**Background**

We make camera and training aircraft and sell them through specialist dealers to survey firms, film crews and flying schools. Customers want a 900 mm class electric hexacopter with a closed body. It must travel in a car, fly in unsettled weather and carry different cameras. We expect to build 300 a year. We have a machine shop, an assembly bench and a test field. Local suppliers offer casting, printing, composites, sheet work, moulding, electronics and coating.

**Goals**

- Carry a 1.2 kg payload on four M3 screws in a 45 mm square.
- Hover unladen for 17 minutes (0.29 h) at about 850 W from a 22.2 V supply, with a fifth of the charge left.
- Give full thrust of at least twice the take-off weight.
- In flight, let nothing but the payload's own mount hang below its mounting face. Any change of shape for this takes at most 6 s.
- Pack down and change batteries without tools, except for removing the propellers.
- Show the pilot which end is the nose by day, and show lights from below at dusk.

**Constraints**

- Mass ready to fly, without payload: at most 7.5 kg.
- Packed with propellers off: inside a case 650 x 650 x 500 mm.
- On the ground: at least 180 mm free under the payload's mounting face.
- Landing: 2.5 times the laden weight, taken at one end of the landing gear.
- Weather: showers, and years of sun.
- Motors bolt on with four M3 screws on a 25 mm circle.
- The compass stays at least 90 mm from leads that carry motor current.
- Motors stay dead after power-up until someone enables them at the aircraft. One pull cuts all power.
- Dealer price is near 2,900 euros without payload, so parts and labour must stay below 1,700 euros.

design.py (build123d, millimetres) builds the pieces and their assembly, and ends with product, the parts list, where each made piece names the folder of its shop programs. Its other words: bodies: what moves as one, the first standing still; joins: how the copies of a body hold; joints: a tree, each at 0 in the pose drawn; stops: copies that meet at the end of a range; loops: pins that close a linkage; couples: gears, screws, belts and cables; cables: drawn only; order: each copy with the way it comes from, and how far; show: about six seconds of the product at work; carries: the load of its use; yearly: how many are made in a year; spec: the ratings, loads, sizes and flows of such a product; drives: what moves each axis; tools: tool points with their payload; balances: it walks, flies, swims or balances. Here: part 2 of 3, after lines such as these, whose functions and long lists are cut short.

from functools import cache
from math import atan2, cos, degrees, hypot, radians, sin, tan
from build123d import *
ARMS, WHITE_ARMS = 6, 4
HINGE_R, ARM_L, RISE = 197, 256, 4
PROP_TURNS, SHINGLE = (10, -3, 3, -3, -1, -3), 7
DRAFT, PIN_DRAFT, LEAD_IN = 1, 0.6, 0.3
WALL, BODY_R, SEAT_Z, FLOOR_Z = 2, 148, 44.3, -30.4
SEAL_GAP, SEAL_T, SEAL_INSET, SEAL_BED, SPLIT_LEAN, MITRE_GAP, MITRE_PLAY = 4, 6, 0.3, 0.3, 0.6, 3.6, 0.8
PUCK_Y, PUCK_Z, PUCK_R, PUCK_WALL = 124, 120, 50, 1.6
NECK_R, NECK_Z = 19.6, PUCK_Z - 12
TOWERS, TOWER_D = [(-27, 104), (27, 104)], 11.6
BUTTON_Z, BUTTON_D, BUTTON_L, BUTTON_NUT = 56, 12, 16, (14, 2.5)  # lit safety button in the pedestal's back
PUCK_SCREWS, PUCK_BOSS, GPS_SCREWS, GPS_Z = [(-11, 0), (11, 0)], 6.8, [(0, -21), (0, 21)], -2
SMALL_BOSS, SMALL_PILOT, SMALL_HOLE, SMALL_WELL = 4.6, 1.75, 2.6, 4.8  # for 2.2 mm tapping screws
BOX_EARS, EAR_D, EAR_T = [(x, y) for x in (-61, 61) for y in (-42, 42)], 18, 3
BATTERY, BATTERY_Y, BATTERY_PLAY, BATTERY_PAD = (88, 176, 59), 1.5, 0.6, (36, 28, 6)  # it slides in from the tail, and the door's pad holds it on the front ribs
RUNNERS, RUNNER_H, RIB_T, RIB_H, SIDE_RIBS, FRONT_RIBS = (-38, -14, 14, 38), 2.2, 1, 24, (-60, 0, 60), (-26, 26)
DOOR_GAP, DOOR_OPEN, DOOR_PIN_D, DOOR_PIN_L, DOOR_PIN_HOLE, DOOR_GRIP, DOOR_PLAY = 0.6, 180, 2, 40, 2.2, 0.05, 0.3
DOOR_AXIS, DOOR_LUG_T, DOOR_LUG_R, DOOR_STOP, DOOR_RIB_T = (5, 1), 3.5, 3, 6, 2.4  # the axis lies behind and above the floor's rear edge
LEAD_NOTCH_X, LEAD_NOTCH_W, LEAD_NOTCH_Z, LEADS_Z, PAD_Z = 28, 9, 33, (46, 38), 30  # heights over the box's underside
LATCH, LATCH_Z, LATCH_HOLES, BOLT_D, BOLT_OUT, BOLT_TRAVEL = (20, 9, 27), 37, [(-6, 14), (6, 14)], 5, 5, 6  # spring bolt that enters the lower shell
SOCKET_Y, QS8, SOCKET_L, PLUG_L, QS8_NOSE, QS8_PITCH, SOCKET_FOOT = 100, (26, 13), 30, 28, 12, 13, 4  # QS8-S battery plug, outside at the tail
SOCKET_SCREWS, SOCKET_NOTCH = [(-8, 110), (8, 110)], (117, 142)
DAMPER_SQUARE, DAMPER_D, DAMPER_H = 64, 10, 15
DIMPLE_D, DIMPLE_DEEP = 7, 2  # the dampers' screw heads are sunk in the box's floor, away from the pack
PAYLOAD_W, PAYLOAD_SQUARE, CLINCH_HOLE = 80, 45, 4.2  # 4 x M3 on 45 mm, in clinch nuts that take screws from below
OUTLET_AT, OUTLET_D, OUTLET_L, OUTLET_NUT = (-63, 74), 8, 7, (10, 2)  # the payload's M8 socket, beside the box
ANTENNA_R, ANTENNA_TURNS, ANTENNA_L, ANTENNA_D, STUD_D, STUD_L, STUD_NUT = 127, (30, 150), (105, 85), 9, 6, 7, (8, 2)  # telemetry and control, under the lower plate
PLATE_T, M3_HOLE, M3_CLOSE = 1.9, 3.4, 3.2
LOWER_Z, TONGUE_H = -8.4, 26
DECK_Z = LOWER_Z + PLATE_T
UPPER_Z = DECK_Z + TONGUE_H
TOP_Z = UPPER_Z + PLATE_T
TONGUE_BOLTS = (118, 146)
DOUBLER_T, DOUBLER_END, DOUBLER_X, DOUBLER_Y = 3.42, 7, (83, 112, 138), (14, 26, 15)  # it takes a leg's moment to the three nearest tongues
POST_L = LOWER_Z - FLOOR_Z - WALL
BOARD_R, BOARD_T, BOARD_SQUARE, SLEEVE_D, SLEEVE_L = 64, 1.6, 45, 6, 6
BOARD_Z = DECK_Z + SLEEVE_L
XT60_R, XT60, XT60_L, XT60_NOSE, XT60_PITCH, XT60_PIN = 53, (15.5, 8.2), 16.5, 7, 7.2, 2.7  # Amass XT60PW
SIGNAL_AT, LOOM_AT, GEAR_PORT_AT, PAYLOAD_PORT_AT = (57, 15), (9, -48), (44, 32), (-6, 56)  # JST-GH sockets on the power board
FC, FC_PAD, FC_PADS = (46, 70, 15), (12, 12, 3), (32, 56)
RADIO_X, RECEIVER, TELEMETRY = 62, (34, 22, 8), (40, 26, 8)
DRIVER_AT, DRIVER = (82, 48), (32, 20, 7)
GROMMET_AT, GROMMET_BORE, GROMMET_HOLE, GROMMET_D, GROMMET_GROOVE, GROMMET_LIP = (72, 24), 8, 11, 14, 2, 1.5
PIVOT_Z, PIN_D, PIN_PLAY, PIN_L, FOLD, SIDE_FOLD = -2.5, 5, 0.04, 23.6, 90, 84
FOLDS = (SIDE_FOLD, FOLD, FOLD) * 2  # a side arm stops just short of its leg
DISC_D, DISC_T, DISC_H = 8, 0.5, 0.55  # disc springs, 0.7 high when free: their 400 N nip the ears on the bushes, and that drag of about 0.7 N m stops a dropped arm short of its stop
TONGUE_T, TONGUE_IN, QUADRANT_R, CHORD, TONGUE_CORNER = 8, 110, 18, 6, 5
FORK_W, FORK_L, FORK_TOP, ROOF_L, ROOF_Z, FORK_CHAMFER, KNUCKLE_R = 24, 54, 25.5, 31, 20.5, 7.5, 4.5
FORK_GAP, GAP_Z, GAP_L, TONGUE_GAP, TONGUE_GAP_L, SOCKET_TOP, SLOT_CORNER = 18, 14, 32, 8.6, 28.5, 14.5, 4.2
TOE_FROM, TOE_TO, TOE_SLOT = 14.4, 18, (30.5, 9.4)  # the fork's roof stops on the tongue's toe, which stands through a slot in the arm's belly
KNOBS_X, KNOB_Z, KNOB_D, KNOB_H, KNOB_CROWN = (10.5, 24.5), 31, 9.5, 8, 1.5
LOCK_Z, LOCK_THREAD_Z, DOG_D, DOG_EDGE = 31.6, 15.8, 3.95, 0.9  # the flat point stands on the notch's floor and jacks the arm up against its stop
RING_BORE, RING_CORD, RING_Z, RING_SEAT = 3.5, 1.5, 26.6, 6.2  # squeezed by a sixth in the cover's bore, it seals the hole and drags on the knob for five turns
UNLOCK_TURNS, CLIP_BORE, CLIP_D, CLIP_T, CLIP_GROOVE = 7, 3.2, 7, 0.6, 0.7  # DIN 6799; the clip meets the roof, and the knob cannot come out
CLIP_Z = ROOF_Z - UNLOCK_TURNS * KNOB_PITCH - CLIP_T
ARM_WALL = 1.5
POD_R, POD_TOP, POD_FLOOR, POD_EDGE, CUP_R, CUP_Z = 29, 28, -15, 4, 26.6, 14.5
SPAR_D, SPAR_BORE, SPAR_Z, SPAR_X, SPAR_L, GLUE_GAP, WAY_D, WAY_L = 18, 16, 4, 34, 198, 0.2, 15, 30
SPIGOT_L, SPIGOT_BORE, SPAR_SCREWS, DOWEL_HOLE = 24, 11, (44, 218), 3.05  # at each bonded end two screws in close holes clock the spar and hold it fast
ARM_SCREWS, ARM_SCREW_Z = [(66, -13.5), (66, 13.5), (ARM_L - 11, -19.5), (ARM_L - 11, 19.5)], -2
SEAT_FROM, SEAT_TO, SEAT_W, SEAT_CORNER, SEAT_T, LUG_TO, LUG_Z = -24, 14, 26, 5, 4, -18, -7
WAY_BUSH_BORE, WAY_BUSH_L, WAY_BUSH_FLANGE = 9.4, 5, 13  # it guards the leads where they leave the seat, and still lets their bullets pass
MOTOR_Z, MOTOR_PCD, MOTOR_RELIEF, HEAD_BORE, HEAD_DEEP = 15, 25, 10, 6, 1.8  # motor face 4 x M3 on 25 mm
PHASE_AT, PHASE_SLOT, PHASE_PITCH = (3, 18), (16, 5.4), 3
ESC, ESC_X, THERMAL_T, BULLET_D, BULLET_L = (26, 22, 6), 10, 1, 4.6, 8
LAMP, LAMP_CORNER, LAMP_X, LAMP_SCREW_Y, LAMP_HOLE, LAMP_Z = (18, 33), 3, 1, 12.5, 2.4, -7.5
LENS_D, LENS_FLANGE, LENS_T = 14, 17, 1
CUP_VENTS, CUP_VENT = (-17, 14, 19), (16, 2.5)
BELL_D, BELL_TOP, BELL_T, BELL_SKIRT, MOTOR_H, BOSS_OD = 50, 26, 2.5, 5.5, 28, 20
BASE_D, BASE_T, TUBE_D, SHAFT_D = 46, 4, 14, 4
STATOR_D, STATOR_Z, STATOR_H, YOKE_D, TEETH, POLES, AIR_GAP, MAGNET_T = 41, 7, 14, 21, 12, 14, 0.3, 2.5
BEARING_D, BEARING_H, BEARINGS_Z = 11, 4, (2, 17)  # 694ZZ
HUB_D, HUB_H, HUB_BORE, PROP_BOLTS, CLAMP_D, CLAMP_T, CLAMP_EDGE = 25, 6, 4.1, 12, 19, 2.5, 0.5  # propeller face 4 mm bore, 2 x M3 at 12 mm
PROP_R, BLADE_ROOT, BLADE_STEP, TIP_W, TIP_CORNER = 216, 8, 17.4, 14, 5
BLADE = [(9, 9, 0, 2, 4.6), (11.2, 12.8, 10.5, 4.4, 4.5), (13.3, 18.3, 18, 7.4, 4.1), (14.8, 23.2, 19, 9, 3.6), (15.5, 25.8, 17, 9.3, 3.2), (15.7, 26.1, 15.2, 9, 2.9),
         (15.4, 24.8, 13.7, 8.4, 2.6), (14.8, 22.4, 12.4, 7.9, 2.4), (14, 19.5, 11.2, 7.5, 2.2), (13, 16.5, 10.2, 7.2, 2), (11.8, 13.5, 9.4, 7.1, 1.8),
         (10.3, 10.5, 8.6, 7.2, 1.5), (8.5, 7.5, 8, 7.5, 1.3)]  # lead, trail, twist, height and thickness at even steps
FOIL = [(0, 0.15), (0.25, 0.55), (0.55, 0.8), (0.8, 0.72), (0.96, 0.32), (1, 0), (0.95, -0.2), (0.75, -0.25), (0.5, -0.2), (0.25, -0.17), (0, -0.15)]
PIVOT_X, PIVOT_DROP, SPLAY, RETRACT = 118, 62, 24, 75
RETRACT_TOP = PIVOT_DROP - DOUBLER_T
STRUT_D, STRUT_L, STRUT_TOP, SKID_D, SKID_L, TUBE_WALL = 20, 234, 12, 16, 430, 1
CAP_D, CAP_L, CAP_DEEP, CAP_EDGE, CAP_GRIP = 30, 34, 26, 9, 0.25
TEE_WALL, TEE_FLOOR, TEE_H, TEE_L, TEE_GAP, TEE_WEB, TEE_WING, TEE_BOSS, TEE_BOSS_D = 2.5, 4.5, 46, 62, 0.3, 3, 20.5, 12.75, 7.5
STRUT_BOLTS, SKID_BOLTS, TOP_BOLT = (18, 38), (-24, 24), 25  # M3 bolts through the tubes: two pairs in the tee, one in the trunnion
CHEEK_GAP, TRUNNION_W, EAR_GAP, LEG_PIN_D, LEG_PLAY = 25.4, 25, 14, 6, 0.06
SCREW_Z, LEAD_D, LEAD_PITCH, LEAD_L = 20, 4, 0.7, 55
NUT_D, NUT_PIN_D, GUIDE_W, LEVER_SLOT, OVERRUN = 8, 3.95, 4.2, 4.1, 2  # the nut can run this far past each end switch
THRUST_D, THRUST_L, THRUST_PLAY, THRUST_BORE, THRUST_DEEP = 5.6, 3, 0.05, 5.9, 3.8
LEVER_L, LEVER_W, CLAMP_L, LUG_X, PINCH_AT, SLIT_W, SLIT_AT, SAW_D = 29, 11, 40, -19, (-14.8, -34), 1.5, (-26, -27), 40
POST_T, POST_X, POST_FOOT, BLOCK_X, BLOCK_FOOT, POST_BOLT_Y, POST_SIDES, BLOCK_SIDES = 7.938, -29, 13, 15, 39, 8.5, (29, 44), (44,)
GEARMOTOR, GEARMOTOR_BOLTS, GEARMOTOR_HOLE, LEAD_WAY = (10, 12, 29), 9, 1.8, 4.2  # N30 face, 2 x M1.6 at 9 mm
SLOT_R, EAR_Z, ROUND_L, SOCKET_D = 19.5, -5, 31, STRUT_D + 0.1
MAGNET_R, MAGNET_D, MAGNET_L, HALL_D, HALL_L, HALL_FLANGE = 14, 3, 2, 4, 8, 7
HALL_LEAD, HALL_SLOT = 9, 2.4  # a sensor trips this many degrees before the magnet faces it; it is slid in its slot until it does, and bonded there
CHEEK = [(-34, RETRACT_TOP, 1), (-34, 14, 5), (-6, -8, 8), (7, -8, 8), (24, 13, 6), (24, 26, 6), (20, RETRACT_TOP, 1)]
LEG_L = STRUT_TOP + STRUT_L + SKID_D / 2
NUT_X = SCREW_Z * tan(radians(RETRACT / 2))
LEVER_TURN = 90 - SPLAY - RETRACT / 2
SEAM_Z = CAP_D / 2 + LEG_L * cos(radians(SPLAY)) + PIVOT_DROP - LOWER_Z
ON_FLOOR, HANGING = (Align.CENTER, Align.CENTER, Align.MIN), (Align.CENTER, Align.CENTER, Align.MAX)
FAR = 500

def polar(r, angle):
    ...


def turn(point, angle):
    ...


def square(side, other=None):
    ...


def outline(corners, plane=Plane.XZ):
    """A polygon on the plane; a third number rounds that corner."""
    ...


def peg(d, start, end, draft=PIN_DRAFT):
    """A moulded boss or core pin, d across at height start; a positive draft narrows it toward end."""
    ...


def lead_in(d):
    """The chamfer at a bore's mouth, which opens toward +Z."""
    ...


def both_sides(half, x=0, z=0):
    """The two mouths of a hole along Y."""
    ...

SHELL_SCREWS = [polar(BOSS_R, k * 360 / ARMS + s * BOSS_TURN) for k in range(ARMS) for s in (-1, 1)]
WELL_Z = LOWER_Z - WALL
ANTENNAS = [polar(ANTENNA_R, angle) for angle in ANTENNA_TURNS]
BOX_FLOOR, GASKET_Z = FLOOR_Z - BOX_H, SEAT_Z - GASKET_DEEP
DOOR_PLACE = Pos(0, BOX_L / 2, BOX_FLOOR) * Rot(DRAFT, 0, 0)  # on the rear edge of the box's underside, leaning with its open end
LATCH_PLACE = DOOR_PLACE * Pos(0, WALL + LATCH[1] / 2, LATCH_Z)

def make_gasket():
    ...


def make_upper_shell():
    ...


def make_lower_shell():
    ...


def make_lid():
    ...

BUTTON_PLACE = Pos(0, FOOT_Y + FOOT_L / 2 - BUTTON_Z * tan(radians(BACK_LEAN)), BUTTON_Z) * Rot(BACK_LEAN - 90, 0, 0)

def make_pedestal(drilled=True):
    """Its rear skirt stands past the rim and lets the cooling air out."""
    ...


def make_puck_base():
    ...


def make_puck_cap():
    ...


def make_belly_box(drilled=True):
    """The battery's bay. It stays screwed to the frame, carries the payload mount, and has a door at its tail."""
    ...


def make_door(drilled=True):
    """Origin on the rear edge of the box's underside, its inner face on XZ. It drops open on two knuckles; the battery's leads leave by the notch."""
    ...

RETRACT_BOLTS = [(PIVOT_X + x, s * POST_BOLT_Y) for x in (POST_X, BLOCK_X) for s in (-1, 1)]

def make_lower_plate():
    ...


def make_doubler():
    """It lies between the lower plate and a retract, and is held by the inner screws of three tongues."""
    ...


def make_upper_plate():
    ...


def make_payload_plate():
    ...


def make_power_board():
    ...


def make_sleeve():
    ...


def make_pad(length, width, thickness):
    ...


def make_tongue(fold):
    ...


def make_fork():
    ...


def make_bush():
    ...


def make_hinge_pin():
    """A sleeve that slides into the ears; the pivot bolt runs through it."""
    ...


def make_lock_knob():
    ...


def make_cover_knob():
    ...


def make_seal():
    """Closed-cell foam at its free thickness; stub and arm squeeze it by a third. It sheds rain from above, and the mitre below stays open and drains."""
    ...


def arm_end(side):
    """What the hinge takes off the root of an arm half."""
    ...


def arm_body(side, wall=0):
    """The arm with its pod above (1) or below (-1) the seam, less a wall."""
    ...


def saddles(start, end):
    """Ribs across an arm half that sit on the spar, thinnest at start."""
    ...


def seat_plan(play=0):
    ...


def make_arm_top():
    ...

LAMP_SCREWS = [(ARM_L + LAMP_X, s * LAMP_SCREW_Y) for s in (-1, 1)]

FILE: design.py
def make_arm_bottom():
    with BuildPart() as inside:
        add(saddles(0, -12))
        with Locations(ARM_SCREWS):
            add(peg(SMALL_WELL + 2.4, 0, POD_FLOOR, -DRAFT))
        with Locations(LAMP_SCREWS):
            add(peg(SMALL_BOSS, LAMP_Z, POD_FLOOR, -DRAFT))
        add(arm_body(-1, ARM_WALL / 2), mode=Mode.INTERSECT)
    with BuildPart() as bottom:
        add(arm_body(-1))
        split(bisect_by=Plane.XY, keep=Keep.BOTTOM)
        add(arm_body(-1, ARM_WALL), mode=Mode.SUBTRACT)
        add(inside.part)
        add(arm_end(-1), mode=Mode.SUBTRACT)
        with Locations(ARM_SCREWS):
            add(peg(SMALL_WELL, ARM_SCREW_Z, POD_FLOOR - 1, -DRAFT), mode=Mode.SUBTRACT)
        with Locations(LAMP_SCREWS):
            add(peg(SMALL_PILOT, LAMP_Z, POD_FLOOR + 1.4), mode=Mode.SUBTRACT)
        with BuildSketch():
            with Locations(ARM_SCREWS):
                Circle(SMALL_HOLE / 2)
            with Locations((ARM_L + LAMP_X, 0)):
                Circle(LENS_D / 2)
            with Locations([(ARM_L + x, 0) for x in CUP_VENTS]):
                SlotOverall(*CUP_VENT, rotation=90)
            RectangleRounded(2 * TOE_SLOT[0], TOE_SLOT[1], 2)
        extrude(amount=POD_FLOOR - 1, mode=Mode.SUBTRACT)
    return bottom.part


MOTOR_BOLTS = [polar(MOTOR_PCD / 2, 45 + 90 * k) for k in range(4)]
SPIGOT_D, SPIGOT_END = SPAR_BORE - GLUE_GAP, SEAT_FROM - SPIGOT_L


def make_motor_seat():
    """Origin on the motor's axis, at the arm's seam. Its spigot is bonded and screwed in the spar. It also spreads the speed controller's heat."""
    mouth = Plane(origin=(SPIGOT_END, 0, SPAR_Z), z_dir=(-1, 0, 0))
    with BuildPart() as seat:
        extrude(Pos(0, 0, LUG_Z) * seat_plan(), amount=MOTOR_Z - LUG_Z)
        with Locations((LUG_TO, 0, MOTOR_Z - SEAT_T)):
            Box(FAR, FAR, FAR, align=(Align.MIN, Align.CENTER, Align.MAX), mode=Mode.SUBTRACT)
        with Locations(mouth):
            Cylinder(SPIGOT_D / 2, SPIGOT_L, align=HANGING)
            chamfer(seat.edges().sort_by(Axis.X)[0], LEAD_IN)
            Hole(SPIGOT_BORE / 2, depth=LUG_TO - SPIGOT_END)
            add(lead_in(SPIGOT_BORE), mode=Mode.SUBTRACT)
        with Locations(Plane.XZ * Pos(SPAR_SCREWS[1] - ARM_L, SPAR_Z)):
            Hole(1.5)  # M3
        with Locations([Location((x, y, MOTOR_Z - SEAT_T), (180, 0, 0)) for x, y in MOTOR_BOLTS]):
            CounterBoreHole(M3_HOLE / 2, HEAD_BORE / 2, HEAD_DEEP)
        Hole(MOTOR_RELIEF / 2)
    return seat.part


LENS_STEM = (LENS_D - GLUE_GAP) / 2
LENS = [(LENS_STEM - 0.5, -2), (LENS_STEM, -1.5), (LENS_STEM, 0), (LENS_FLANGE / 2, 0), (LENS_FLANGE / 2, LENS_T)]


def make_lens():
    with BuildPart() as window:
        revolve(outline([(0, LENS[0][1]), *LENS, (0, LENS_T)]), Axis.Z)
    return window.part


def make_lamp_board():
    with BuildPart() as board:
        with BuildSketch():
            RectangleRounded(*LAMP, LAMP_CORNER)
            with Locations((0, -LAMP_SCREW_Y), (0, LAMP_SCREW_Y)):
                Circle(LAMP_HOLE / 2, mode=Mode.SUBTRACT)
        extrude(amount=BOARD_T)
    return board.part


PROP_SCREWS = [(-PROP_BOLTS / 2, 0), (PROP_BOLTS / 2, 0)]


def make_prop_plate():
    with BuildPart() as plate:
        Cylinder(CLAMP_D / 2, CLAMP_T, align=ON_FLOOR)
        chamfer(plate.edges().sort_by(Axis.Z)[-1], CLAMP_EDGE)
        Hole(HUB_BORE / 2)
        with Locations(PROP_SCREWS):
            Hole(M3_CLOSE / 2)
    return plate.part


# ================================================================ landing gear

def on_lever(along, across):
    return turn((along, across), LEVER_TURN)


def trunnion_profile():
    half = TRUNNION_W / 2
    return outline([(LUG_X, -CLAMP_L, 1), (half, -CLAMP_L), (half, -3, 6), (*on_lever(LEVER_L, -LEVER_W / 2), 2), (*on_lever(LEVER_L, LEVER_W / 2), 2),
                    (-4, 9, 8), (-half, 0, 8), (-half, -21, 6), (LUG_X, -28, 3)])


def lever_slot():
    with BuildSketch(Plane.XZ) as slot:
        with Locations(on_lever(SLOT_R + 10, 0)):
            SlotCenterToCenter(20, LEVER_SLOT, rotation=LEVER_TURN)
    return slot.sketch


def ear_gap():
    """Room for the nut and its screw."""
    with BuildSketch(Plane.XY.offset(EAR_Z)) as gap:
        with Locations((28, 0)):
            RectangleRounded(40, EAR_GAP, SLOT_CORNER)
    return gap.sketch


def make_trunnion():
    """Origin on the pivot, the strut along -Z. The nut's pins run in the forked lever."""
    half = TRUNNION_W / 2
    with BuildPart() as trunnion:
        extrude(trunnion_profile(), amount=half, both=True)
        with BuildSketch(Plane.XZ):
            Circle(LEG_PIN_D / 2)
            with Locations(PINCH_AT):
                Circle(1.5)  # M3
            with Locations((0, -TOP_BOLT)):
                Circle(M3_CLOSE / 2)
        extrude(amount=half, both=True, mode=Mode.SUBTRACT)
        extrude(lever_slot(), amount=half, both=True, mode=Mode.SUBTRACT)
        extrude(ear_gap(), amount=30, mode=Mode.SUBTRACT)
        with BuildSketch(Plane.XY.offset(-CLAMP_L)):  # the socket is round on its outer side
            with Locations((half, 0)):
                Rectangle(TRUNNION_W, TRUNNION_W)
            Circle(half, mode=Mode.SUBTRACT)
        extrude(amount=ROUND_L, mode=Mode.SUBTRACT)
        with Locations((0, 0, -STRUT_TOP)):
            Cylinder(SOCKET_D / 2, CLAMP_L, align=HANGING, mode=Mode.SUBTRACT)
        with Locations(Plane(origin=(0, 0, -CLAMP_L), z_dir=(0, 0, -1))):
            add(lead_in(SOCKET_D), mode=Mode.SUBTRACT)
        with Locations(*both_sides(half)):
            add(lead_in(LEG_PIN_D), mode=Mode.SUBTRACT)
        with BuildSketch(Plane.XZ):
            with Locations((SLIT_AT[0], SLIT_AT[1] - SAW_D / 2)):
                SlotCenterToCenter(SAW_D, SAW_D, rotation=90)
        extrude(amount=SLIT_W / 2, both=True, mode=Mode.SUBTRACT)
        with BuildSketch(Plane.XZ):
            with Locations(PINCH_AT):
                Circle(M3_HOLE / 2)
        extrude(amount=-half, mode=Mode.SUBTRACT)
        with BuildSketch(Plane.XZ.offset(-half)):
            with Locations(on_lever(MAGNET_R, 0)):
                Circle(MAGNET_D / 2 + 0.05)
        extrude(amount=MAGNET_L, mode=Mode.SUBTRACT)
    return trunnion.part


CHEEK_SCREWS = [(0, 0), *[(POST_X, z) for z in POST_SIDES], *[(BLOCK_X, z) for z in BLOCK_SIDES]]
HALL_TURNS = [90 + s * (RETRACT / 2 + HALL_LEAD) for s in (-1, 1)]
HALLS = [polar(MAGNET_R, angle) for angle in HALL_TURNS]


def make_cheek():
    with BuildPart() as cheek:
        with BuildSketch():
            add(outline(CHEEK, Plane.XY))
            with Locations((0, SCREW_Z)):
                SlotCenterToCenter(2 * (NUT_X + OVERRUN) - GUIDE_W + NUT_PIN_D, GUIDE_W, mode=Mode.SUBTRACT)
            with Locations((-7, 41)):
                RectangleRounded(30, 22, 5, mode=Mode.SUBTRACT)
            with Locations(CHEEK_SCREWS):
                Circle(M3_HOLE / 2, mode=Mode.SUBTRACT)
            with Locations([Location(place, angle + 90) for place, angle in zip(HALLS, HALL_TURNS)]):
                SlotCenterToCenter(HALL_SLOT, HALL_D + 0.2, mode=Mode.SUBTRACT)
        extrude(amount=PLATE_T)
    return cheek.part


TAP_DEEP, CORE_DEEP = 7.5, 9.5  # blind M3 holes


def make_post(foot, sides, motor):
    """A block between the cheeks, bolted under the doubler. The inner one carries the gear motor, and takes the lead screw's thrust both ways."""
    mouths = [Plane(origin=(0, s * POST_BOLT_Y, RETRACT_TOP), z_dir=(0, 0, 1)) for s in (-1, 1)]
    mouths += [mouth for z in sides for mouth in both_sides(CHEEK_GAP / 2, 0, z)]
    with BuildPart() as post:
        with Locations((0, 0, foot)):
            Box(POST_T, CHEEK_GAP, RETRACT_TOP - foot, align=ON_FLOOR)
        with Locations(*mouths):
            CounterBoreHole(1.25, 1.5, TAP_DEEP, depth=CORE_DEEP)
        if motor:
            with Locations(Plane(origin=(-POST_T / 2, 0, SCREW_Z), x_dir=(0, 1, 0), z_dir=(-1, 0, 0))):
                CounterBoreHole(LEAD_WAY / 2, THRUST_BORE / 2, THRUST_DEEP)
                with GridLocations(GEARMOTOR_BOLTS, 0, 2, 1):
                    Hole(GEARMOTOR_HOLE / 2)
    return post.part


def make_leg_pin():
    with BuildPart() as pin:
        Cylinder((LEG_PIN_D - LEG_PLAY) / 2, CHEEK_GAP)
        chamfer(pin.edges().filter_by(GeomType.CIRCLE), LEAD_IN)
        with Locations(*[Plane(origin=(0, 0, s * CHEEK_GAP / 2), z_dir=(0, 0, s)) for s in (-1, 1)]):
            CounterBoreHole(1.25, 1.5, TAP_DEEP, depth=CORE_DEEP)
    return pin.part


NUT_HALF, NUT_END = EAR_GAP / 2 - 0.2, CHEEK_GAP / 2 + PLATE_T
NUT = [(0, NUT_END), (NUT_PIN_D / 2 - 0.3, NUT_END), (NUT_PIN_D / 2, NUT_END - 0.3), (NUT_PIN_D / 2, NUT_HALF), (NUT_D / 2, NUT_HALF)]


def make_lead_nut():
    with BuildPart() as nut:
        revolve(outline([*NUT, *[(r, -z) for r, z in NUT[::-1]]]), Axis.Z)
        with Locations(Plane.YZ):
            Hole(LEAD_D / 2)  # M4
    return nut.part


def make_thrust_collar():
    """One is screwed on the lead screw at each side of the post's web and locked with retaining compound, so that push and pull both bypass the gear motor."""
    with BuildPart() as collar:
        Cylinder(THRUST_D / 2, THRUST_L, align=ON_FLOOR)
        Hole(LEAD_D / 2)  # M4
    return collar.part


def tee_tubes(wall, past=0):
    """The strut along Z and the skid along X, thicker by a wall."""
    with BuildPart() as tubes:
        Cylinder(SKID_D / 2 + wall, TEE_L + 2 * past, rotation=(0, 90, 0))
        with Locations((0, 0, TEE_FLOOR - wall)):
            Cylinder(STRUT_D / 2 + wall, TEE_H + past - TEE_FLOOR + wall, align=ON_FLOOR)
    return tubes.part


TEE_BOLTS = [*[(0, z) for z in STRUT_BOLTS], *[(x, 0) for x in SKID_BOLTS]]


def make_tee_half():
    """Two of these, face to face, are bolted together through strut and skid."""
    face, wing, root = Plane.XZ.offset(TEE_GAP), TEE_WING, TEE_L / 2 - 3.5
    with BuildPart() as tee:
        add(tee_tubes(TEE_WALL, 1))
        extrude(outline([(-root, 0), (root, 0), (wing, 18.5, 8), (wing, TEE_H - 3, 4), (-wing, TEE_H - 3, 4), (-wing, 18.5, 8)], face), amount=TEE_WEB)
        with Locations([Plane.XZ * Pos(bolt) for bolt in TEE_BOLTS]):
            add(peg(TEE_BOSS_D, TEE_BOSS, 1, -DRAFT))
        with BuildSketch(face):
            with Locations((0, TEE_H)):
                Rectangle(TEE_L, 2 * TEE_H, align=(Align.CENTER, Align.MAX))
        extrude(amount=20, taper=DRAFT, mode=Mode.INTERSECT)
        add(tee_tubes(0, 2), mode=Mode.SUBTRACT)
        with Locations([Plane.XZ * Pos(bolt) for bolt in TEE_BOLTS]):
            add(peg(M3_CLOSE, TEE_BOSS, 0, -PIN_DRAFT), mode=Mode.SUBTRACT)
    return tee.part


def make_skid_cap():
    bore = SKID_D / 2 - CAP_GRIP
    with BuildPart() as cap:
        revolve(outline([(bore, -CAP_DEEP), (CAP_D / 2 - 3, -CAP_DEEP, 2), (CAP_D / 2, -10, 20), (CAP_D / 2, CAP_L - CAP_DEEP, CAP_EDGE), (0, CAP_L - CAP_DEEP), (0, 0), (bore, 0)]), Axis.Z)
    return cap.part


# ================================================================ bought parts

def make_tube(d, length, along_y, along_x=()):
    """Carbon tube, which its supplier cuts to length and cross-drills in a jig."""
    with BuildPart() as tube:
        Cylinder(d / 2, length, align=ON_FLOOR)
        Hole(d / 2 - TUBE_WALL)
        with Locations([*[Plane.XZ * Pos(0, z) for z in along_y], *[Plane.YZ * Pos(0, z) for z in along_x]]):
            Hole(DOWEL_HOLE / 2)
    return tube.part


def make_propeller(hand):
    sections = []
    for k, (lead, trail, twist, height, thick) in enumerate(BLADE):
        foil = [turn(((lead + trail) * u - trail, thick * v), twist) for u, v in FOIL]
        points = [(BLADE_ROOT + k * BLADE_STEP, hand * y, height + z) for y, z in foil]
        with BuildLine() as line:
            Spline(points)
            Line(points[-1], points[0])
        sections.append(Face(line.wire()))
    plan = outline([(0, -0.4 * PROP_R), (PROP_R, -TIP_W / 2, TIP_CORNER), (PROP_R, TIP_W / 2, TIP_CORNER), (0, 0.4 * PROP_R)], Plane.XY)
    with BuildPart() as blade:
        loft(sections)
        extrude(plan, amount=20, both=True, mode=Mode.INTERSECT)
    with BuildPart() as prop:
        Cylinder(HUB_D / 2, HUB_H, align=ON_FLOOR)
        with PolarLocations(0, 2):
            add(blade.part)
        Hole(HUB_BORE / 2)
        with Locations(PROP_SCREWS):
            Hole(M3_CLOSE / 2)
    return prop.part


def make_motor_base():
    top, tube, seat, low, high = STATOR_Z + STATOR_H, TUBE_D / 2, BEARING_D / 2, BEARINGS_Z[0] + BEARING_H, BEARINGS_Z[1]
    with BuildPart() as base:
        revolve(outline([(seat, 0), (BASE_D / 2, 0), (BASE_D / 2, BASE_T), (tube + 1.5, BASE_T), (tube + 1.5, STATOR_Z), (tube, STATOR_Z), (tube, top),
                         (seat, top), (seat, high), (seat - 1, high), (seat - 1, low), (seat, low)]), Axis.Z)
        with Locations(MOTOR_BOLTS):
            Hole(1.5)
        with BuildSketch():  # the phase leads leave by this notch
            with Locations((PHASE_AT[0], PHASE_AT[1] - PHASE_SLOT[1] / 2)):
                RectangleRounded(4 * PHASE_PITCH, BASE_D / 2, 2, align=(Align.CENTER, Align.MIN))
        extrude(amount=BASE_T, mode=Mode.SUBTRACT)
    return base.part


def make_stator():
    with BuildPart() as stator:
        with BuildSketch(Plane.XY.offset(STATOR_Z)):
            Circle(YOKE_D / 2)
            with PolarLocations(STATOR_D / 4, TEETH):
                Rectangle(STATOR_D / 2, 2.4)
            with PolarLocations(STATOR_D / 2 - 0.5, TEETH):
                Rectangle(2, 8.4)
            Circle(STATOR_D / 2, mode=Mode.INTERSECT)
            Circle(TUBE_D / 2, mode=Mode.SUBTRACT)
        extrude(amount=STATOR_H)
    return stator.part


def make_winding():
    coil = outline([(YOKE_D / 2 + 0.1, -2.5), (STATOR_D / 2 - 1.6, -4.2), (STATOR_D / 2 - 1.6, 4.2), (YOKE_D / 2 + 0.1, 2.5)], Plane.XY)
    with BuildPart() as winding:
        with BuildSketch(Plane.XY.offset(STATOR_Z - 2)):
            with PolarLocations(0, TEETH):
                add(coil)
        extrude(amount=STATOR_H + 4)
        with BuildSketch(Plane.XY.offset(STATOR_Z - 2)):  # the links from coil to coil
            Circle(YOKE_D / 2 + 1.5)
            Circle(YOKE_D / 2 - 1, mode=Mode.SUBTRACT)
        extrude(amount=1.5)
        with BuildSketch(Plane.XY.offset(STATOR_Z)):
            with PolarLocations(STATOR_D / 4, TEETH):
                Rectangle(STATOR_D / 2, 2.4)
        extrude(amount=STATOR_H, mode=Mode.SUBTRACT)
    return winding.part


def make_motor_bearing():
    with BuildPart() as bearing:
        Cylinder(BEARING_D / 2, BEARING_H, align=ON_FLOOR)
        Hole(SHAFT_D / 2 + 0.02)
    return bearing.part


RING_R = STATOR_D / 2 + AIR_GAP + MAGNET_T


def make_magnets():
    with BuildPart() as magnets:
        with BuildSketch(Plane.XY.offset(STATOR_Z)):
            Circle(RING_R)
            Circle(RING_R - MAGNET_T, mode=Mode.SUBTRACT)
            with PolarLocations(RING_R - MAGNET_T, POLES):
                Rectangle(3.6, 1.6, mode=Mode.SUBTRACT)
        extrude(amount=STATOR_H)
    return magnets.part


def make_bell():
    """The bell with its shaft and the screwed retainer under the lower bearing."""
    shaft, under, top, low = SHAFT_D / 2, BELL_TOP - BELL_T, STATOR_Z + STATOR_H + 0.05, BEARINGS_Z[0] - 0.05
    with BuildPart() as bell:
        revolve(outline([(0, 0.4), (3.2, 0.4), (3.2, low), (shaft, low), (shaft, top), (3.2, top), (3.2, under), (RING_R, under), (RING_R, BELL_SKIRT),
                         (BELL_D / 2, BELL_SKIRT), (BELL_D / 2, BELL_TOP, 3), (BOSS_OD / 2, BELL_TOP), (BOSS_OD / 2, MOTOR_H), (shaft, MOTOR_H),
                         (shaft, MOTOR_H + HUB_H + 1.5), (0, MOTOR_H + HUB_H + 1.5)]), Axis.Z)
        with BuildSketch(Plane.XY.offset(under)):
            with PolarLocations(16, 6, start_angle=30):
                SlotOverall(11, 5.5, rotation=90)
            with Locations(PROP_SCREWS):
                Circle(1.5)
        extrude(amount=MOTOR_H - under, mode=Mode.SUBTRACT)
    return bell.part


def make_unit(size, edge=1.5):
    """A cased electronic unit, standing on z = 0."""
    with BuildPart() as unit:
        Box(*size, align=ON_FLOOR)
        fillet(unit.edges().filter_by(Axis.Z), edge)
        chamfer(unit.edges().group_by(Axis.Z)[-1], edge / 3)
    return unit.part


def make_speed_controller():
    with BuildPart() as unit:
        add(make_unit(ESC))
        with Locations([(-ESC[0] / 2, s * (BULLET_D + 0.4) / 2, ESC[2] / 2) for s in (-1, 1)]):
            Cylinder(BULLET_D / 2, 2 * BULLET_L, rotation=(0, 90, 0))
        with Locations((4 - ESC[0] / 2, 0, ESC[2])):
            Box(5, 5, 4, align=ON_FLOOR)  # JST-GH throttle plug
    return unit.part


def make_flight_controller():
    with BuildPart() as unit:
        add(make_unit(FC, 4))
        with Locations([(x, y, FC[2] / 2) for x, y in square(2 * LOOM_AT[0], FC[1])]):
            Box(12, 4, 4.5)  # JST-GH plugs
        with Locations((-FC[0] / 2, 0, FC[2] / 2), (FC[0] / 2, 0, FC[2] / 2)):
            Box(4, 10, 4.5)
    return unit.part


def make_gps():
    with BuildPart() as gps:
        with BuildSketch():
            RectangleRounded(50, 50, 6)
            with Locations(GPS_SCREWS):
                Circle(1.2, mode=Mode.SUBTRACT)
        extrude(amount=BOARD_T)
        Box(25, 25, BOARD_T + 4, align=ON_FLOOR)  # ceramic patch
        Box(10, 5, 4, align=HANGING)  # JST-GH socket
    return gps.part


def make_battery():
    with BuildPart() as pack:
        Box(*BATTERY, align=ON_FLOOR)
        fillet(pack.edges(), 4)
        with Locations((-LEAD_NOTCH_X, BATTERY[1] / 2, BATTERY[2] / 2)):
            Box(15, 4, 36)  # webbing loop to pull it out by, folded flat
    return pack.part


def make_connector(section, length, nose, male, foot=0):
    """One half of a keyed two-pole connector that mates along X at x = 0; the plug's nose is a tight fit in the socket. A foot stands on top of it."""
    half, high, tight = section[0] / 2, section[1], 0.03 * male
    def shape(less):
        return outline([(less - half, less), (half - less, less), (half - less, high - less), (2.5 - half + less / 2, high - less), (less - half, high - 2.5 - less / 2)], Plane.YZ)
    with BuildPart() as part:
        extrude(shape(0), amount=length, dir=(1 if male else -1, 0, 0))
        extrude(shape(1 - tight), amount=nose, dir=(-1, 0, 0), mode=Mode.ADD if male else Mode.SUBTRACT)
        if foot:
            x = SOCKET_SCREWS[0][1] - SOCKET_Y - length
            with Locations((x, 0, high + foot)):
                Box(10, 2 * half - 2, foot + 3, align=HANGING)
                with Locations([(0, y) for y, _ in SOCKET_SCREWS]):
                    Hole(1.5, depth=foot + 3)
    return part.part


def make_latch():
    """The case of the door's spring bolt; the spring inside is not drawn"""
    with BuildPart() as case:
        Box(*LATCH, align=ON_FLOOR)
        fillet(case.edges().filter_by(Axis.Z), 1)
        with Locations((0, 0, LATCH[2])):
            Hole(BOLT_D / 2 + 0.05, depth=LATCH[2] - 3)
        with BuildSketch(Plane.XZ):
            with Locations((0, LATCH[2] / 2)):
                SlotCenterToCenter(BOLT_TRAVEL, 3, rotation=90)
        extrude(amount=-LATCH[1], mode=Mode.SUBTRACT)
        with Locations([Plane(origin=(x, -LATCH[1] / 2, z), z_dir=(0, -1, 0)) for x, z in LATCH_HOLES]):
            Hole(1.5, depth=5.5)
    return case.part


def make_latch_bolt():
    stud = (LATCH[2] + BOLT_TRAVEL) / 2
    with BuildPart() as bolt:
        with Locations((0, 0, LATCH[2] + BOLT_OUT)):
            Cylinder(BOLT_D / 2, LATCH[2] + BOLT_OUT - 3 - BOLT_TRAVEL, align=HANGING)
        chamfer(bolt.edges().sort_by(Axis.Z)[-1], 1.5)
        with Locations(Plane(origin=(0, 0, stud), z_dir=(0, 1, 0))):
            Cylinder(1.48, LATCH[1] / 2 + 1, align=ON_FLOOR)
            with Locations((0, 0, LATCH[1] / 2 + 0.5)):
                Cylinder(4, 6, align=ON_FLOOR)
    return bolt.part


def make_panel_part(d, length, outside):
    """A round part whose thread goes down through a panel from z = 0; outside is its profile above the panel."""
    with BuildPart() as part:
        revolve(outline([(0, -length), (d / 2, -length), (d / 2, 0), *outside, (0, outside[-1][1])]), Axis.Z)
    return part.part


def make_antenna(length):
    return make_panel_part(STUD_D, STUD_L, [(ANTENNA_D / 2, 0), (ANTENNA_D / 2, 28), (3.5, 32), (2.8, length, 2)])


def make_panel_nut(d, across, high):
    with BuildPart() as nut:
        with BuildSketch():
            RegularPolygon(across / 2, 6, major_radius=False)
            Circle(d / 2, mode=Mode.SUBTRACT)
        extrude(amount=high)
    return nut.part


def make_clinch_nut():
    shank = CLINCH_HOLE / 2 + 0.04
    with BuildPart() as nut:
        revolve(outline([(1.5, -0.9), (shank, -0.9), (shank, 0), (3.15, 0), (3.15, 1.5), (1.5, 1.5)]), Axis.Z)
    return nut.part


def make_disc_spring():
    cone = DISC_H - DISC_T
    with BuildPart() as disc:
        revolve(outline([(M3_CLOSE / 2, cone), (DISC_D / 2, 0), (DISC_D / 2, DISC_T), (M3_CLOSE / 2, DISC_H)]), Axis.Z)
    return disc.part


def make_clip():
    with BuildPart() as clip:
        with BuildSketch():
            Circle(CLIP_D / 2)
            Circle(CLIP_BORE / 2, mode=Mode.SUBTRACT)
            Rectangle(CLIP_D, 2.7, align=(Align.MIN, Align.CENTER), mode=Mode.SUBTRACT)
        extrude(amount=CLIP_T)
    return clip.part


def make_hall_sensor():
    with BuildPart() as sensor:
        Cylinder(HALL_D / 2, HALL_L, align=ON_FLOOR)
        with Locations((0, 0, PLATE_T - 0.1)):
            Cylinder(HALL_FLANGE / 2, 1, align=ON_FLOOR)
    return sensor.part


def make_gearmotor():
    with BuildPart() as motor:
        Box(*GEARMOTOR[:2], 9, align=HANGING)
        with BuildSketch():
            Circle(GEARMOTOR[1] / 2)
            Rectangle(*GEARMOTOR[:2], mode=Mode.INTERSECT)
        extrude(amount=-GEARMOTOR[2])
        with Locations((0, 0, -GEARMOTOR[2])):
            Cylinder(2.5, 1.5, align=HANGING)  # rear bearing and solder tags
        Hole(1.52, depth=7)
        with GridLocations(0, GEARMOTOR_BOLTS, 1, 2):
            Hole(0.8, depth=3)
    return motor.part


def make_lead_screw():
    with BuildPart() as screw:
        revolve(outline([(0, -7), (1.5, -7), (1.5, 0.1), (LEAD_D / 2, 0.1), (LEAD_D / 2, LEAD_L), (0, LEAD_L)]), Axis.Z)
    return screw.part


def make_rod(d, length):
    with BuildPart() as rod:
        Cylinder(d / 2, length, align=ON_FLOOR)
        chamfer(rod.edges().filter_by(GeomType.CIRCLE), d / 10)
    return rod.part


def make_standoff():
    with BuildPart() as post:
        with BuildSketch():
            RegularPolygon(2.75, 6, major_radius=False)
            Circle(1.5, mode=Mode.SUBTRACT)
        extrude(amount=POST_L)
    return post.part


def make_damper():
    r = DAMPER_D / 2
    with BuildPart() as damper:
        revolve(outline([(1.5, 0), (r, 0), (r, 2), (r - 1, DAMPER_H / 2), (r, DAMPER_H - 2), (r, DAMPER_H), (1.5, DAMPER_H)]), Axis.Z)
    return damper.part


def make_lock_nut():
    with BuildPart() as nut:
        with BuildSketch():
            RegularPolygon(2.75, 6, major_radius=False)
        extrude(amount=2.4)
        Cylinder(2.6, 4, align=ON_FLOOR)
        Hole(1.5)
    return nut.part


def make_ring():
    with BuildPart() as ring:
        Torus((RING_BORE + RING_CORD) / 2, RING_CORD / 2)
    return ring.part


def make_way_bush():
    bore, seat, rim = WAY_BUSH_BORE / 2, SPIGOT_BORE / 2 + 0.04, WAY_BUSH_FLANGE / 2
    with BuildPart() as bush:
        revolve(outline([(bore, -WAY_BUSH_L), (seat - LEAD_IN, -WAY_BUSH_L), (seat, 1 - WAY_BUSH_L), (seat, 0), (rim, 0), (rim, 1), (bore, 1, 0.8)]), Axis.Z)
    return bush.part


def make_grommet():
    bore, waist, rim, top = GROMMET_BORE / 2, GROMMET_HOLE / 2, GROMMET_D / 2, GROMMET_GROOVE + GROMMET_LIP
    with BuildPart() as grommet:
        revolve(outline([(bore, -GROMMET_LIP, 1), (rim, -GROMMET_LIP, 1), (rim, 0), (waist, 0), (waist, GROMMET_GROOVE), (rim, GROMMET_GROOVE), (rim, top, 1), (bore, top, 1)]), Axis.Z)
    return grommet.part


HEADS = {"ISO7380 M3": (3, 5.7, 1.65, 2), "ISO4762 M3": (3, 5.5, 3, 2.5), "ISO4762 M1.6": (1.6, 3, 1.6, 1.5),
         "TAPPING 2.2": (2.2, 4.2, 1.83, 0), "TAPPING 3.5": (3.5, 6.6, 2.9, 0)}  # thread, head, its height, key


@cache
def make_screw(name):
    kind, length = name.split("x")
    d, head, high, key = HEADS[kind]
    length, crown = float(length), {"ISO7380": 0.5, "ISO4762": 0.9, "TAPPING": 0.67}[kind[:7]]
    point = (0.1 * d, 0.8 * d) if not key else (0.38 * d, 0.12 * d)
    with BuildPart() as screw:
        revolve(outline([(0, -length), (point[0], -length), (d / 2, point[1] - length), (d / 2, 0), (head / 2, 0), (head / 2, high * (crown if crown > 0.5 else 0.3)),
                         (head / 2 * crown, high), (0, high)]), Axis.Z)
        with BuildSketch(Plane.XY.offset(high)):
            if key:
                RegularPolygon(key / 2, 6, major_radius=False)
            else:
                with PolarLocations(0, 2, angular_range=180):
                    Rectangle(head / 2, head / 8)
        extrude(amount=-0.55 * high, mode=Mode.SUBTRACT)
    return screw.part


# ================================================================ places

FLIP = Rot(180, 0, 0)
BODY = Pos(0, 0, SEAM_Z)
SPOKES = [BODY * Rot(0, 0, k * 360 / ARMS) for k in range(ARMS)]

HINGES = [spoke * Pos(HINGE_R, 0, 0) for spoke in SPOKES]
ARM_AT = [hinge * Rot(0, -RISE, 0) for hinge in HINGES]
WHITE, RED = ARM_AT[:WHITE_ARMS], ARM_AT[WHITE_ARMS:]
PODS = [arm * Pos(ARM_L, 0, 0) for arm in ARM_AT]
MOTORS = [pod * Pos(0, 0, MOTOR_Z) for pod in PODS]
ROTORS = [motor * Rot(0, 0, 90 + angle) for motor, angle in zip(MOTORS, PROP_TURNS)]
SIDES = [BODY * Rot(0, 0, angle) for angle in (0, 180)]
RETRACTS = [side * Pos(PIVOT_X, 0, LOWER_Z - PIVOT_DROP) for side in SIDES]
LEGS = [retract * Rot(0, -SPLAY, 0) for retract in RETRACTS]
SKIDS = [leg * Pos(0, 0, -LEG_L) for leg in LEGS]
TEES = [skid * Rot(0, 0, angle) for skid in SKIDS for angle in (90, -90)]
PUCK_AT = BODY * Pos(0, PUCK_Y, PUCK_Z)
TO_X, TO_Y, FROM_Y = Rot(0, 90, 0), Rot(-90, 0, 0), Rot(90, 0, 0)  # turn +Z to +X, +Y and -Y
BATTERY_Z, ESC_Z = BOX_FLOOR + WALL + RUNNER_H, MOTOR_Z - SEAT_T - THERMAL_T
DAMPER_TOP = BOX_FLOOR - DIMPLE_DEEP
PAYLOAD_Z = DAMPER_TOP - DAMPER_H - PLATE_T
GEARMOTOR_X, BOARD_TOP, FC_Z = POST_X - POST_T / 2, BOARD_Z + BOARD_T, TOP_Z + FC_PAD[2]
COLLARS_X = (GEARMOTOR_X + THRUST_DEEP - THRUST_PLAY - THRUST_L, GEARMOTOR_X + POST_T + THRUST_PLAY)
DOOR, LATCH_AT, BUTTON, OUTLET = BODY * DOOR_PLACE, BODY * LATCH_PLACE, BODY * BUTTON_PLACE, BODY * Pos(*OUTLET_AT, FLOOR_Z) * FLIP
QS8_AT = BODY * Pos(0, SOCKET_Y + SOCKET_L, LOWER_Z - SOCKET_FOOT - QS8[1]) * Rot(0, 0, 90)
XT60_AT = [spoke * Pos(XT60_R - 2 + XT60_L, 0, BOARD_TOP) for spoke in SPOKES]
ANTENNA_AT = [BODY * Pos(x, y, LOWER_Z) * FLIP for x, y in ANTENNAS]
PIVOTS = [[arm * Pos(0, s * FORK_W / 2, PIVOT_Z) * Rot(-s * 90, 0, 0) for s in (1, -1)] for arm in ARM_AT]  # on the outer faces of each fork's ears
# The head's and the nut's side of each bolt through a leg's tubes
LEG_BOLTS = [[place * Pos(x, s * half, z) * Rot(-s * 90, 0, 0) for s in (-1, 1)] for leg, tee in zip(LEGS, TEES[::2])
             for place, half, (x, z) in (*[(tee, TEE_BOSS, bolt) for bolt in TEE_BOLTS], (leg, TRUNNION_W / 2, (0, -TOP_BOLT)))]

SCREWS = {"Tongue screw": "ISO7380 M3x8", "Doubler screw": "ISO7380 M3x12", "Post screw": "ISO7380 M3x8", "Box screw": "ISO7380 M3x12", "Damper screw": "ISO7380 M3x6",
          "Board screw": "ISO7380 M3x16", "Socket screw": "ISO7380 M3x8", "Latch screw": "ISO7380 M3x6", "Pivot bolt": "ISO4762 M3x30", "Spar screw": "ISO7380 M3x4",
          "Motor screw": "ISO7380 M3x6", "Propeller screw": "ISO7380 M3x12", "Retract screw": "ISO7380 M3x12", "Cheek screw": "ISO7380 M3x8", "Pinch screw": "ISO4762 M3x25",
          "Leg bolt": "ISO7380 M3x30", "Gear motor screw": "ISO4762 M1.6x10", "Shell screw": "TAPPING 3.5x13", "Pedestal screw": "TAPPING 3.5x9.5",
          "Arm screw": "TAPPING 2.2x9.5", "Lamp screw": "TAPPING 2.2x6.5", "Puck screw": "TAPPING 2.2x6.5", "Module screw": "TAPPING 2.2x6.5"}

if __name__ == "__main__":
    screw = {name: make_screw(size) for name, size in SCREWS.items()}
    tongue, side_tongue, fork, bush, seal, pin = make_tongue(FOLD), make_tongue(SIDE_FOLD), make_fork(), make_bush(), make_seal(), make_hinge_pin()
    lock_knob, cover_knob, ring, clip, disc = make_lock_knob(), make_cover_knob(), make_ring(), make_clip(), make_disc_spring()
    arm_top, arm_bottom, seat, window, lamp = make_arm_top(), make_arm_bottom(), make_motor_seat(), make_lens(), make_lamp_board()
    spar = make_tube(SPAR_D, SPAR_L, [x - SPAR_X for x in SPAR_SCREWS])
    base, stator, winding, bearing, bell, magnets = make_motor_base(), make_stator(), make_winding(), make_motor_bearing(), make_bell(), make_magnets()
    anticlockwise, clockwise, prop_plate = make_propeller(1), make_propeller(-1), make_prop_plate()
    esc, thermal_pad, driver = make_speed_controller(), make_pad(SEAT_TO - ESC_X + ESC[0] / 2, ESC[1] - 2, THERMAL_T), make_unit(DRIVER)
    arm_socket, arm_plug = make_connector(XT60, XT60_L, XT60_NOSE, False), make_connector(XT60, XT60_L, XT60_NOSE, True)
    cheek, post, block, leg_pin = make_cheek(), make_post(POST_FOOT, POST_SIDES, True), make_post(BLOCK_FOOT, BLOCK_SIDES, False), make_leg_pin()
    gearmotor, lead_screw, lead_nut, hall, magnet = make_gearmotor(), make_lead_screw(), make_lead_nut(), make_hall_sensor(), make_rod(MAGNET_D, MAGNET_L)
    strut = make_tube(STRUT_D, STRUT_L, [TOP_BOLT - STRUT_TOP], [LEG_L - STRUT_TOP - z for z in STRUT_BOLTS])
    skid_tube = make_tube(SKID_D, SKID_L, [], [SKID_L / 2 + x for x in SKID_BOLTS])
    trunnion, tee, cap, doubler, collar = make_trunnion(), make_tee_half(), make_skid_cap(), make_doubler(), make_thrust_collar()
    sleeve, lock_nut, standoff, damper, fc_pad = make_sleeve(), make_lock_nut(), make_standoff(), make_damper(), make_pad(*FC_PAD)
    grommet, way_bush, clinch_nut, stud_nut = make_grommet(), make_way_bush(), make_clinch_nut(), make_panel_nut(STUD_D, *STUD_NUT)
    assembly = Compound(children=[
        BODY * Pos(0, 0, LOWER_Z) * make_lower_plate(),  # Lower plate-1
        BODY * Pos(0, 0, UPPER_Z) * make_upper_plate(),  # Upper plate-1
        *[hinge * tongue for hinge, fold in zip(HINGES, FOLDS) if fold == FOLD],  # Hinge tongue
        *[hinge * side_tongue for hinge, fold in zip(HINGES, FOLDS) if fold == SIDE_FOLD],  # Side hinge tongue
        *[side * Pos(0, 0, LOWER_Z - DOUBLER_T) * doubler for side in SIDES],  # Leg doubler
        *[arm * Pos(0, s * TONGUE_T / 2, PIVOT_Z) * Rot(s * 90, 0, 0) * bush for arm in ARM_AT for s in (-1, 1)],  # Hinge bush
        *[spoke * Pos(TONGUE_BOLTS[0], 0, LOWER_Z - DOUBLER_T) * FLIP * screw["Doubler screw"] for spoke in SPOKES],  # Doubler screw
        *[spoke * Pos(TONGUE_BOLTS[1], 0, LOWER_Z) * FLIP * screw["Tongue screw"] for spoke in SPOKES],  # Tongue screw
        *[spoke * Pos(r, 0, TOP_Z) * screw["Tongue screw"] for r in TONGUE_BOLTS for spoke in SPOKES],  # Tongue screw
        BODY * make_upper_shell(),  # Upper shell-1
        BODY * make_lower_shell(),  # Lower shell-1
        *[BODY * Pos(x, y, WELL_Z) * FLIP * screw["Shell screw"] for x, y in SHELL_SCREWS],  # Shell screw
        BODY * make_lid(),  # Lid-1
        BODY * Pos(0, 0, GASKET_Z) * make_gasket(),  # Lid gasket-1
        BODY * make_pedestal(),  # Pedestal-1
        BUTTON * make_panel_part(BUTTON_D, BUTTON_L, [(7, 0), (7, 1.5, 0.5), (4.5, 1.5), (4.5, 3.5, 0.8)]),  # Safety button-1
        BUTTON * Pos(0, 0, -WALL) * FLIP * make_panel_nut(BUTTON_D, *BUTTON_NUT),  # Button nut-1
        *[BODY * Pos(x, y, SEAT_Z - WALL) * FLIP * screw["Pedestal screw"] for x, y in TOWERS],  # Pedestal screw
        PUCK_AT * make_puck_base(),  # Puck base-1
        PUCK_AT * make_puck_cap(),  # Puck cap-1
        PUCK_AT * Pos(0, 0, GPS_Z) * make_gps(),  # Satellite and compass module-1
        *[PUCK_AT * Pos(x, y, NECK_Z - PUCK_Z - WALL) * FLIP * screw["Puck screw"] for x, y in PUCK_SCREWS],  # Puck screw
        *[PUCK_AT * Pos(x, y, GPS_Z + BOARD_T) * screw["Module screw"] for x, y in GPS_SCREWS],  # Module screw
        BODY * Pos(0, 0, BOARD_Z) * make_power_board(),  # Power board-1
        *[BODY * Pos(x, y, DECK_Z) * sleeve for x, y in square(BOARD_SQUARE)],  # Board sleeve
        *[BODY * Pos(x, y, LOWER_Z) * FLIP * screw["Board screw"] for x, y in square(BOARD_SQUARE)],  # Board screw
        *[BODY * Pos(x, y, BOARD_TOP) * lock_nut for x, y in square(BOARD_SQUARE)],  # Board nut
        *[place * arm_socket for place in XT60_AT],  # Arm connector
        *[place * arm_plug for place in XT60_AT],  # Arm plug
        QS8_AT * make_connector(QS8, SOCKET_L, QS8_NOSE, False, SOCKET_FOOT),  # Battery socket-1
        *[BODY * Pos(x, y, DECK_Z) * screw["Socket screw"] for x, y in SOCKET_SCREWS],  # Socket screw
        QS8_AT * make_connector(QS8, PLUG_L, QS8_NOSE, True),  # Battery plug-1
        OUTLET * make_panel_part(OUTLET_D, OUTLET_L, [(5.5, 0), (5.5, 2), (4.5, 2), (4.5, 9)]),  # Payload socket-1
        OUTLET * Pos(0, 0, -WALL) * FLIP * make_panel_nut(OUTLET_D, *OUTLET_NUT),  # Payload socket nut-1
        *[BODY * Pos(x, y, TOP_Z) * fc_pad for x, y in square(*FC_PADS)],  # Damping pad
        BODY * Pos(0, 0, FC_Z) * make_flight_controller(),  # Flight controller-1
        BODY * Pos(-RADIO_X, 0, TOP_Z) * make_unit(RECEIVER),  # Receiver-1
        BODY * Pos(RADIO_X, 0, TOP_Z) * make_unit(TELEMETRY),  # Telemetry radio-1
        ANTENNA_AT[0] * make_antenna(ANTENNA_L[0]),  # Telemetry antenna-1
        ANTENNA_AT[1] * make_antenna(ANTENNA_L[1]),  # Receiver antenna-1
        *[place * Pos(0, 0, -PLATE_T) * FLIP * stud_nut for place in ANTENNA_AT],  # Antenna nut
        DOOR * Pos(0, 0, PAD_Z) * FROM_Y * make_pad(*BATTERY_PAD),  # Battery pad-1
        BODY * Pos(0, BATTERY_Y, BATTERY_Z) * make_battery(),  # Battery-1
        *[BODY * Pos(x, y, LOWER_Z - POST_L) * standoff for x, y in BOX_EARS],  # Box post
        *[BODY * Pos(x, y, DECK_Z) * screw["Post screw"] for x, y in BOX_EARS],  # Post screw
        BODY * Pos(0, 0, FLOOR_Z) * make_belly_box(),  # Belly box-1
        *[BODY * Pos(x, y, FLOOR_Z - EAR_T) * FLIP * screw["Box screw"] for x, y in BOX_EARS],  # Box screw
        DOOR * make_door(),  # Battery door-1
        DOOR * Pos(-DOOR_PIN_L / 2, *DOOR_AXIS) * TO_X * make_rod(DOOR_PIN_D, DOOR_PIN_L),  # Door pin-1
        LATCH_AT * make_latch(),  # Door latch-1
        LATCH_AT * make_latch_bolt(),  # Latch bolt-1
        *[DOOR * Pos(x, 0, LATCH_Z + z) * FROM_Y * screw["Latch screw"] for x, z in LATCH_HOLES],  # Latch screw
        *[BODY * Pos(x, y, DAMPER_TOP - DAMPER_H) * damper for x, y in square(DAMPER_SQUARE)],  # Payload damper
        BODY * Pos(0, 0, PAYLOAD_Z) * make_payload_plate(),  # Payload plate-1
        *[BODY * Pos(x, y, PAYLOAD_Z + PLATE_T) * clinch_nut for x, y in square(PAYLOAD_SQUARE)],  # Payload nut
        *[BODY * Pos(x, y, z) * facing * screw["Damper screw"] for z, facing in ((DAMPER_TOP + WALL, Pos()), (PAYLOAD_Z, FLIP)) for x, y in square(DAMPER_SQUARE)],  # Damper screw
        *[arm * fork for arm in ARM_AT],  # Hinge fork
        *[arm * Pos(0, 0, PIVOT_Z) * TO_Y * pin for arm in ARM_AT],  # Hinge pin
        *[ear * disc for ears in PIVOTS for ear in ears],  # Disc spring
        *[ears[0] * Pos(0, 0, DISC_H) * screw["Pivot bolt"] for ears in PIVOTS],  # Pivot bolt
        *[ears[1] * Pos(0, 0, DISC_H) * lock_nut for ears in PIVOTS],  # Pivot nut
        *[arm * Pos(KNOBS_X[0], 0, LOCK_Z) * lock_knob for arm in ARM_AT],  # Lock knob
        *[arm * Pos(KNOBS_X[0], 0, RING_Z) * ring for arm in ARM_AT],  # Knob ring
        *[arm * Pos(KNOBS_X[0], 0, CLIP_Z) * clip for arm in ARM_AT],  # Knob clip
        *[arm * Pos(KNOBS_X[1], 0, KNOB_Z) * cover_knob for arm in ARM_AT],  # Cover knob
        *[hinge * Rot(0, -SPLIT_LEAN, 0) * Plane.YZ.offset(SEAL_GAP / 2 + SEAL_BED - SEAL_T).location * seal for hinge in HINGES],  # Joint seal
        *[arm * Pos(SPAR_X, 0, SPAR_Z) * TO_X * spar for arm in ARM_AT],  # Spar
        *[pod * seat for pod in PODS],  # Motor seat
        *[pod * Pos(LUG_TO, 0, SPAR_Z) * TO_X * way_bush for pod in PODS],  # Seat bush
        *[arm * Pos(x, s * y, SPAR_Z) * Rot(-s * 90, 0, 0) * screw["Spar screw"] for arm in ARM_AT for s in (-1, 1) for x, y in zip(SPAR_SCREWS, (FORK_W / 2, SPAR_D / 2))],  # Spar screw
        *[arm * arm_top for arm in WHITE],  # White arm top
        *[arm * arm_top for arm in RED],  # Red arm top
        *[arm * arm_bottom for arm in WHITE],  # White arm bottom
        *[arm * arm_bottom for arm in RED],  # Red arm bottom
        *[arm * Pos(x, y, ARM_SCREW_Z) * FLIP * screw["Arm screw"] for arm in ARM_AT for x, y in ARM_SCREWS],  # Arm screw
        *[pod * Pos((SEAT_TO + ESC_X - ESC[0] / 2) / 2, 0, ESC_Z) * thermal_pad for pod in PODS],  # Thermal pad
        *[pod * Pos(ESC_X, 0, ESC_Z) * FLIP * esc for pod in PODS],  # Speed controller
        *[pod * Pos(LAMP_X, 0, POD_FLOOR + ARM_WALL) * window for pod in PODS],  # Lamp lens
        *[pod * Pos(LAMP_X, 0, LAMP_Z + BOARD_T) * FLIP * lamp for pod in PODS],  # Lamp board
        *[arm * Pos(x, y, LAMP_Z + BOARD_T) * screw["Lamp screw"] for arm in ARM_AT for x, y in LAMP_SCREWS],  # Lamp screw
        *[motor * base for motor in MOTORS],  # Motor base
        *[motor * stator for motor in MOTORS],  # Motor stator
        *[motor * winding for motor in MOTORS],  # Motor winding
        *[motor * Pos(0, 0, z) * bearing for motor in MOTORS for z in BEARINGS_Z],  # Motor bearing
        *[rotor * bell for rotor in ROTORS],  # Motor bell
        *[rotor * magnets for rotor in ROTORS],  # Motor magnets
        *[motor * Pos(x, y, HEAD_DEEP - SEAT_T) * FLIP * screw["Motor screw"] for motor in MOTORS for x, y in MOTOR_BOLTS],  # Motor screw
        *[rotor * Pos(0, 0, MOTOR_H) * anticlockwise for rotor in ROTORS[::2]],  # Anticlockwise propeller
        *[rotor * Pos(0, 0, MOTOR_H) * clockwise for rotor in ROTORS[1::2]],  # Clockwise propeller
        *[rotor * Pos(0, 0, MOTOR_H + HUB_H) * prop_plate for rotor in ROTORS],  # Propeller plate
        *[rotor * Pos(x, y, MOTOR_H + HUB_H + CLAMP_T) * screw["Propeller screw"] for rotor in ROTORS for x, y in PROP_SCREWS],  # Propeller screw
        *[retract * Pos(0, y, 0) * FROM_Y * cheek for retract in RETRACTS for y in (-CHEEK_GAP / 2, CHEEK_GAP / 2 + PLATE_T)],  # Retract cheek
        *[retract * Pos(POST_X, 0, 0) * post for retract in RETRACTS],  # Retract post
        *[retract * Pos(BLOCK_X, 0, 0) * block for retract in RETRACTS],  # Retract block
        *[retract * TO_Y * leg_pin for retract in RETRACTS],  # Leg pin
        *[retract * Pos(x, s * NUT_END, z) * Rot(-s * 90, 0, 0) * screw["Cheek screw"] for retract in RETRACTS for s in (-1, 1) for x, z in CHEEK_SCREWS],  # Cheek screw
        *[side * Pos(x, y, DECK_Z) * screw["Retract screw"] for side in SIDES for x, y in RETRACT_BOLTS],  # Retract screw
        *[retract * Pos(GEARMOTOR_X, 0, SCREW_Z) * TO_X * gearmotor for retract in RETRACTS],  # Gear motor
        *[retract * Pos(GEARMOTOR_X, 0, SCREW_Z) * TO_X * lead_screw for retract in RETRACTS],  # Lead screw
        *[retract * Pos(GEARMOTOR_X + POST_T, s * GEARMOTOR_BOLTS / 2, SCREW_Z) * TO_X * screw["Gear motor screw"] for retract in RETRACTS for s in (-1, 1)],  # Gear motor screw
        *[retract * Pos(x, 0, SCREW_Z) * TO_X * collar for retract in RETRACTS for x in COLLARS_X],  # Thrust collar
        *[retract * Pos(NUT_X, 0, SCREW_Z) * TO_Y * lead_nut for retract in RETRACTS],  # Lead nut
        *[retract * Pos(x, CHEEK_GAP / 2 + 0.1, z) * TO_Y * hall for retract in RETRACTS for x, z in HALLS],  # End switch
        *[side * Pos(*GROMMET_AT, LOWER_Z) * grommet for side in SIDES],  # Plate grommet
        *[side * Pos(*DRIVER_AT, DECK_Z) * driver for side in SIDES],  # Retract controller
        *[leg * trunnion for leg in LEGS],  # Leg trunnion
        *[leg * Rot(0, -LEVER_TURN, 0) * Pos(MAGNET_R, TRUNNION_W / 2, 0) * FROM_Y * magnet for leg in LEGS],  # Leg magnet
        *[leg * Pos(PINCH_AT[0], TRUNNION_W / 2, PINCH_AT[1]) * TO_Y * screw["Pinch screw"] for leg in LEGS],  # Pinch screw
        *[leg * Pos(0, 0, -STRUT_TOP) * FLIP * strut for leg in LEGS],  # Strut
        *[skid * Pos(0, -SKID_L / 2, 0) * TO_Y * skid_tube for skid in SKIDS],  # Skid
        *[place * tee for place in TEES],  # Tee half
        *[head * screw["Leg bolt"] for head, _ in LEG_BOLTS],  # Leg bolt
        *[seat * lock_nut for _, seat in LEG_BOLTS],  # Leg nut
        *[skid * Pos(0, s * SKID_L / 2, 0) * Rot(-s * 90, 0, 0) * cap for skid in SKIDS for s in (-1, 1)],  # Skid cap
    ])


# ================================================================ product

def at(place, *point):
    return [round(v, 3) for v in (place * Pos(*point)).position]


def way(place, *direction):
    return [round(v, 6) for v in (Location((0, 0, 0), place.orientation) * Pos(*direction)).position.normalized()]


def copies(name, k=0, each=1):
    """The copies of a piece that belong to arm or leg k."""
    return [f"{name}-{k * each + n + 1}" for n in range(each)]


def one(name, k):
    return f"{name}-{k + 1}"


def painted(name, k):
    return one(f"White {name}", k) if k < WHITE_ARMS else one(f"Red {name}", k - WHITE_ARMS)


def tongue_of(k):
    return one("Hinge tongue" if FOLDS[k] == FOLD else "Side hinge tongue", FOLDS[:k].count(FOLDS[k]))


def propeller(k):
    return one("Clockwise propeller" if k % 2 else "Anticlockwise propeller", k // 2)


def put(names, place, direction, travel):
    return {"put": names if isinstance(names, list) else [names], "from": way(place, *direction), "travel": travel}


def led(names, place, *moves):
    """A step of several straight moves, from the piece's place outward."""
    return {"put": [names], "path": [[round(a - b, 3) for a, b in zip(at(place, *move), at(place, 0, 0, 0))] for move in moves]}


def tapped(d, pitch, start, end, male=False):
    return {"male": male, "d": d, "pitch": pitch, "from": list(start), "to": list(end)}


def made(folder, material, finish, **more):
    return {"folder": folder, "material": material, "finish": finish, **more}


def bought(name, finish, material, grams, **more):
    return {"bought": name, "finish": finish, "material": material, "grams": grams, **more}


UP, DOWN, OUT, IN, LEFT, RIGHT = (0, 0, 1), (0, 0, -1), (1, 0, 0), (-1, 0, 0), (0, 1, 0), (0, -1, 0)
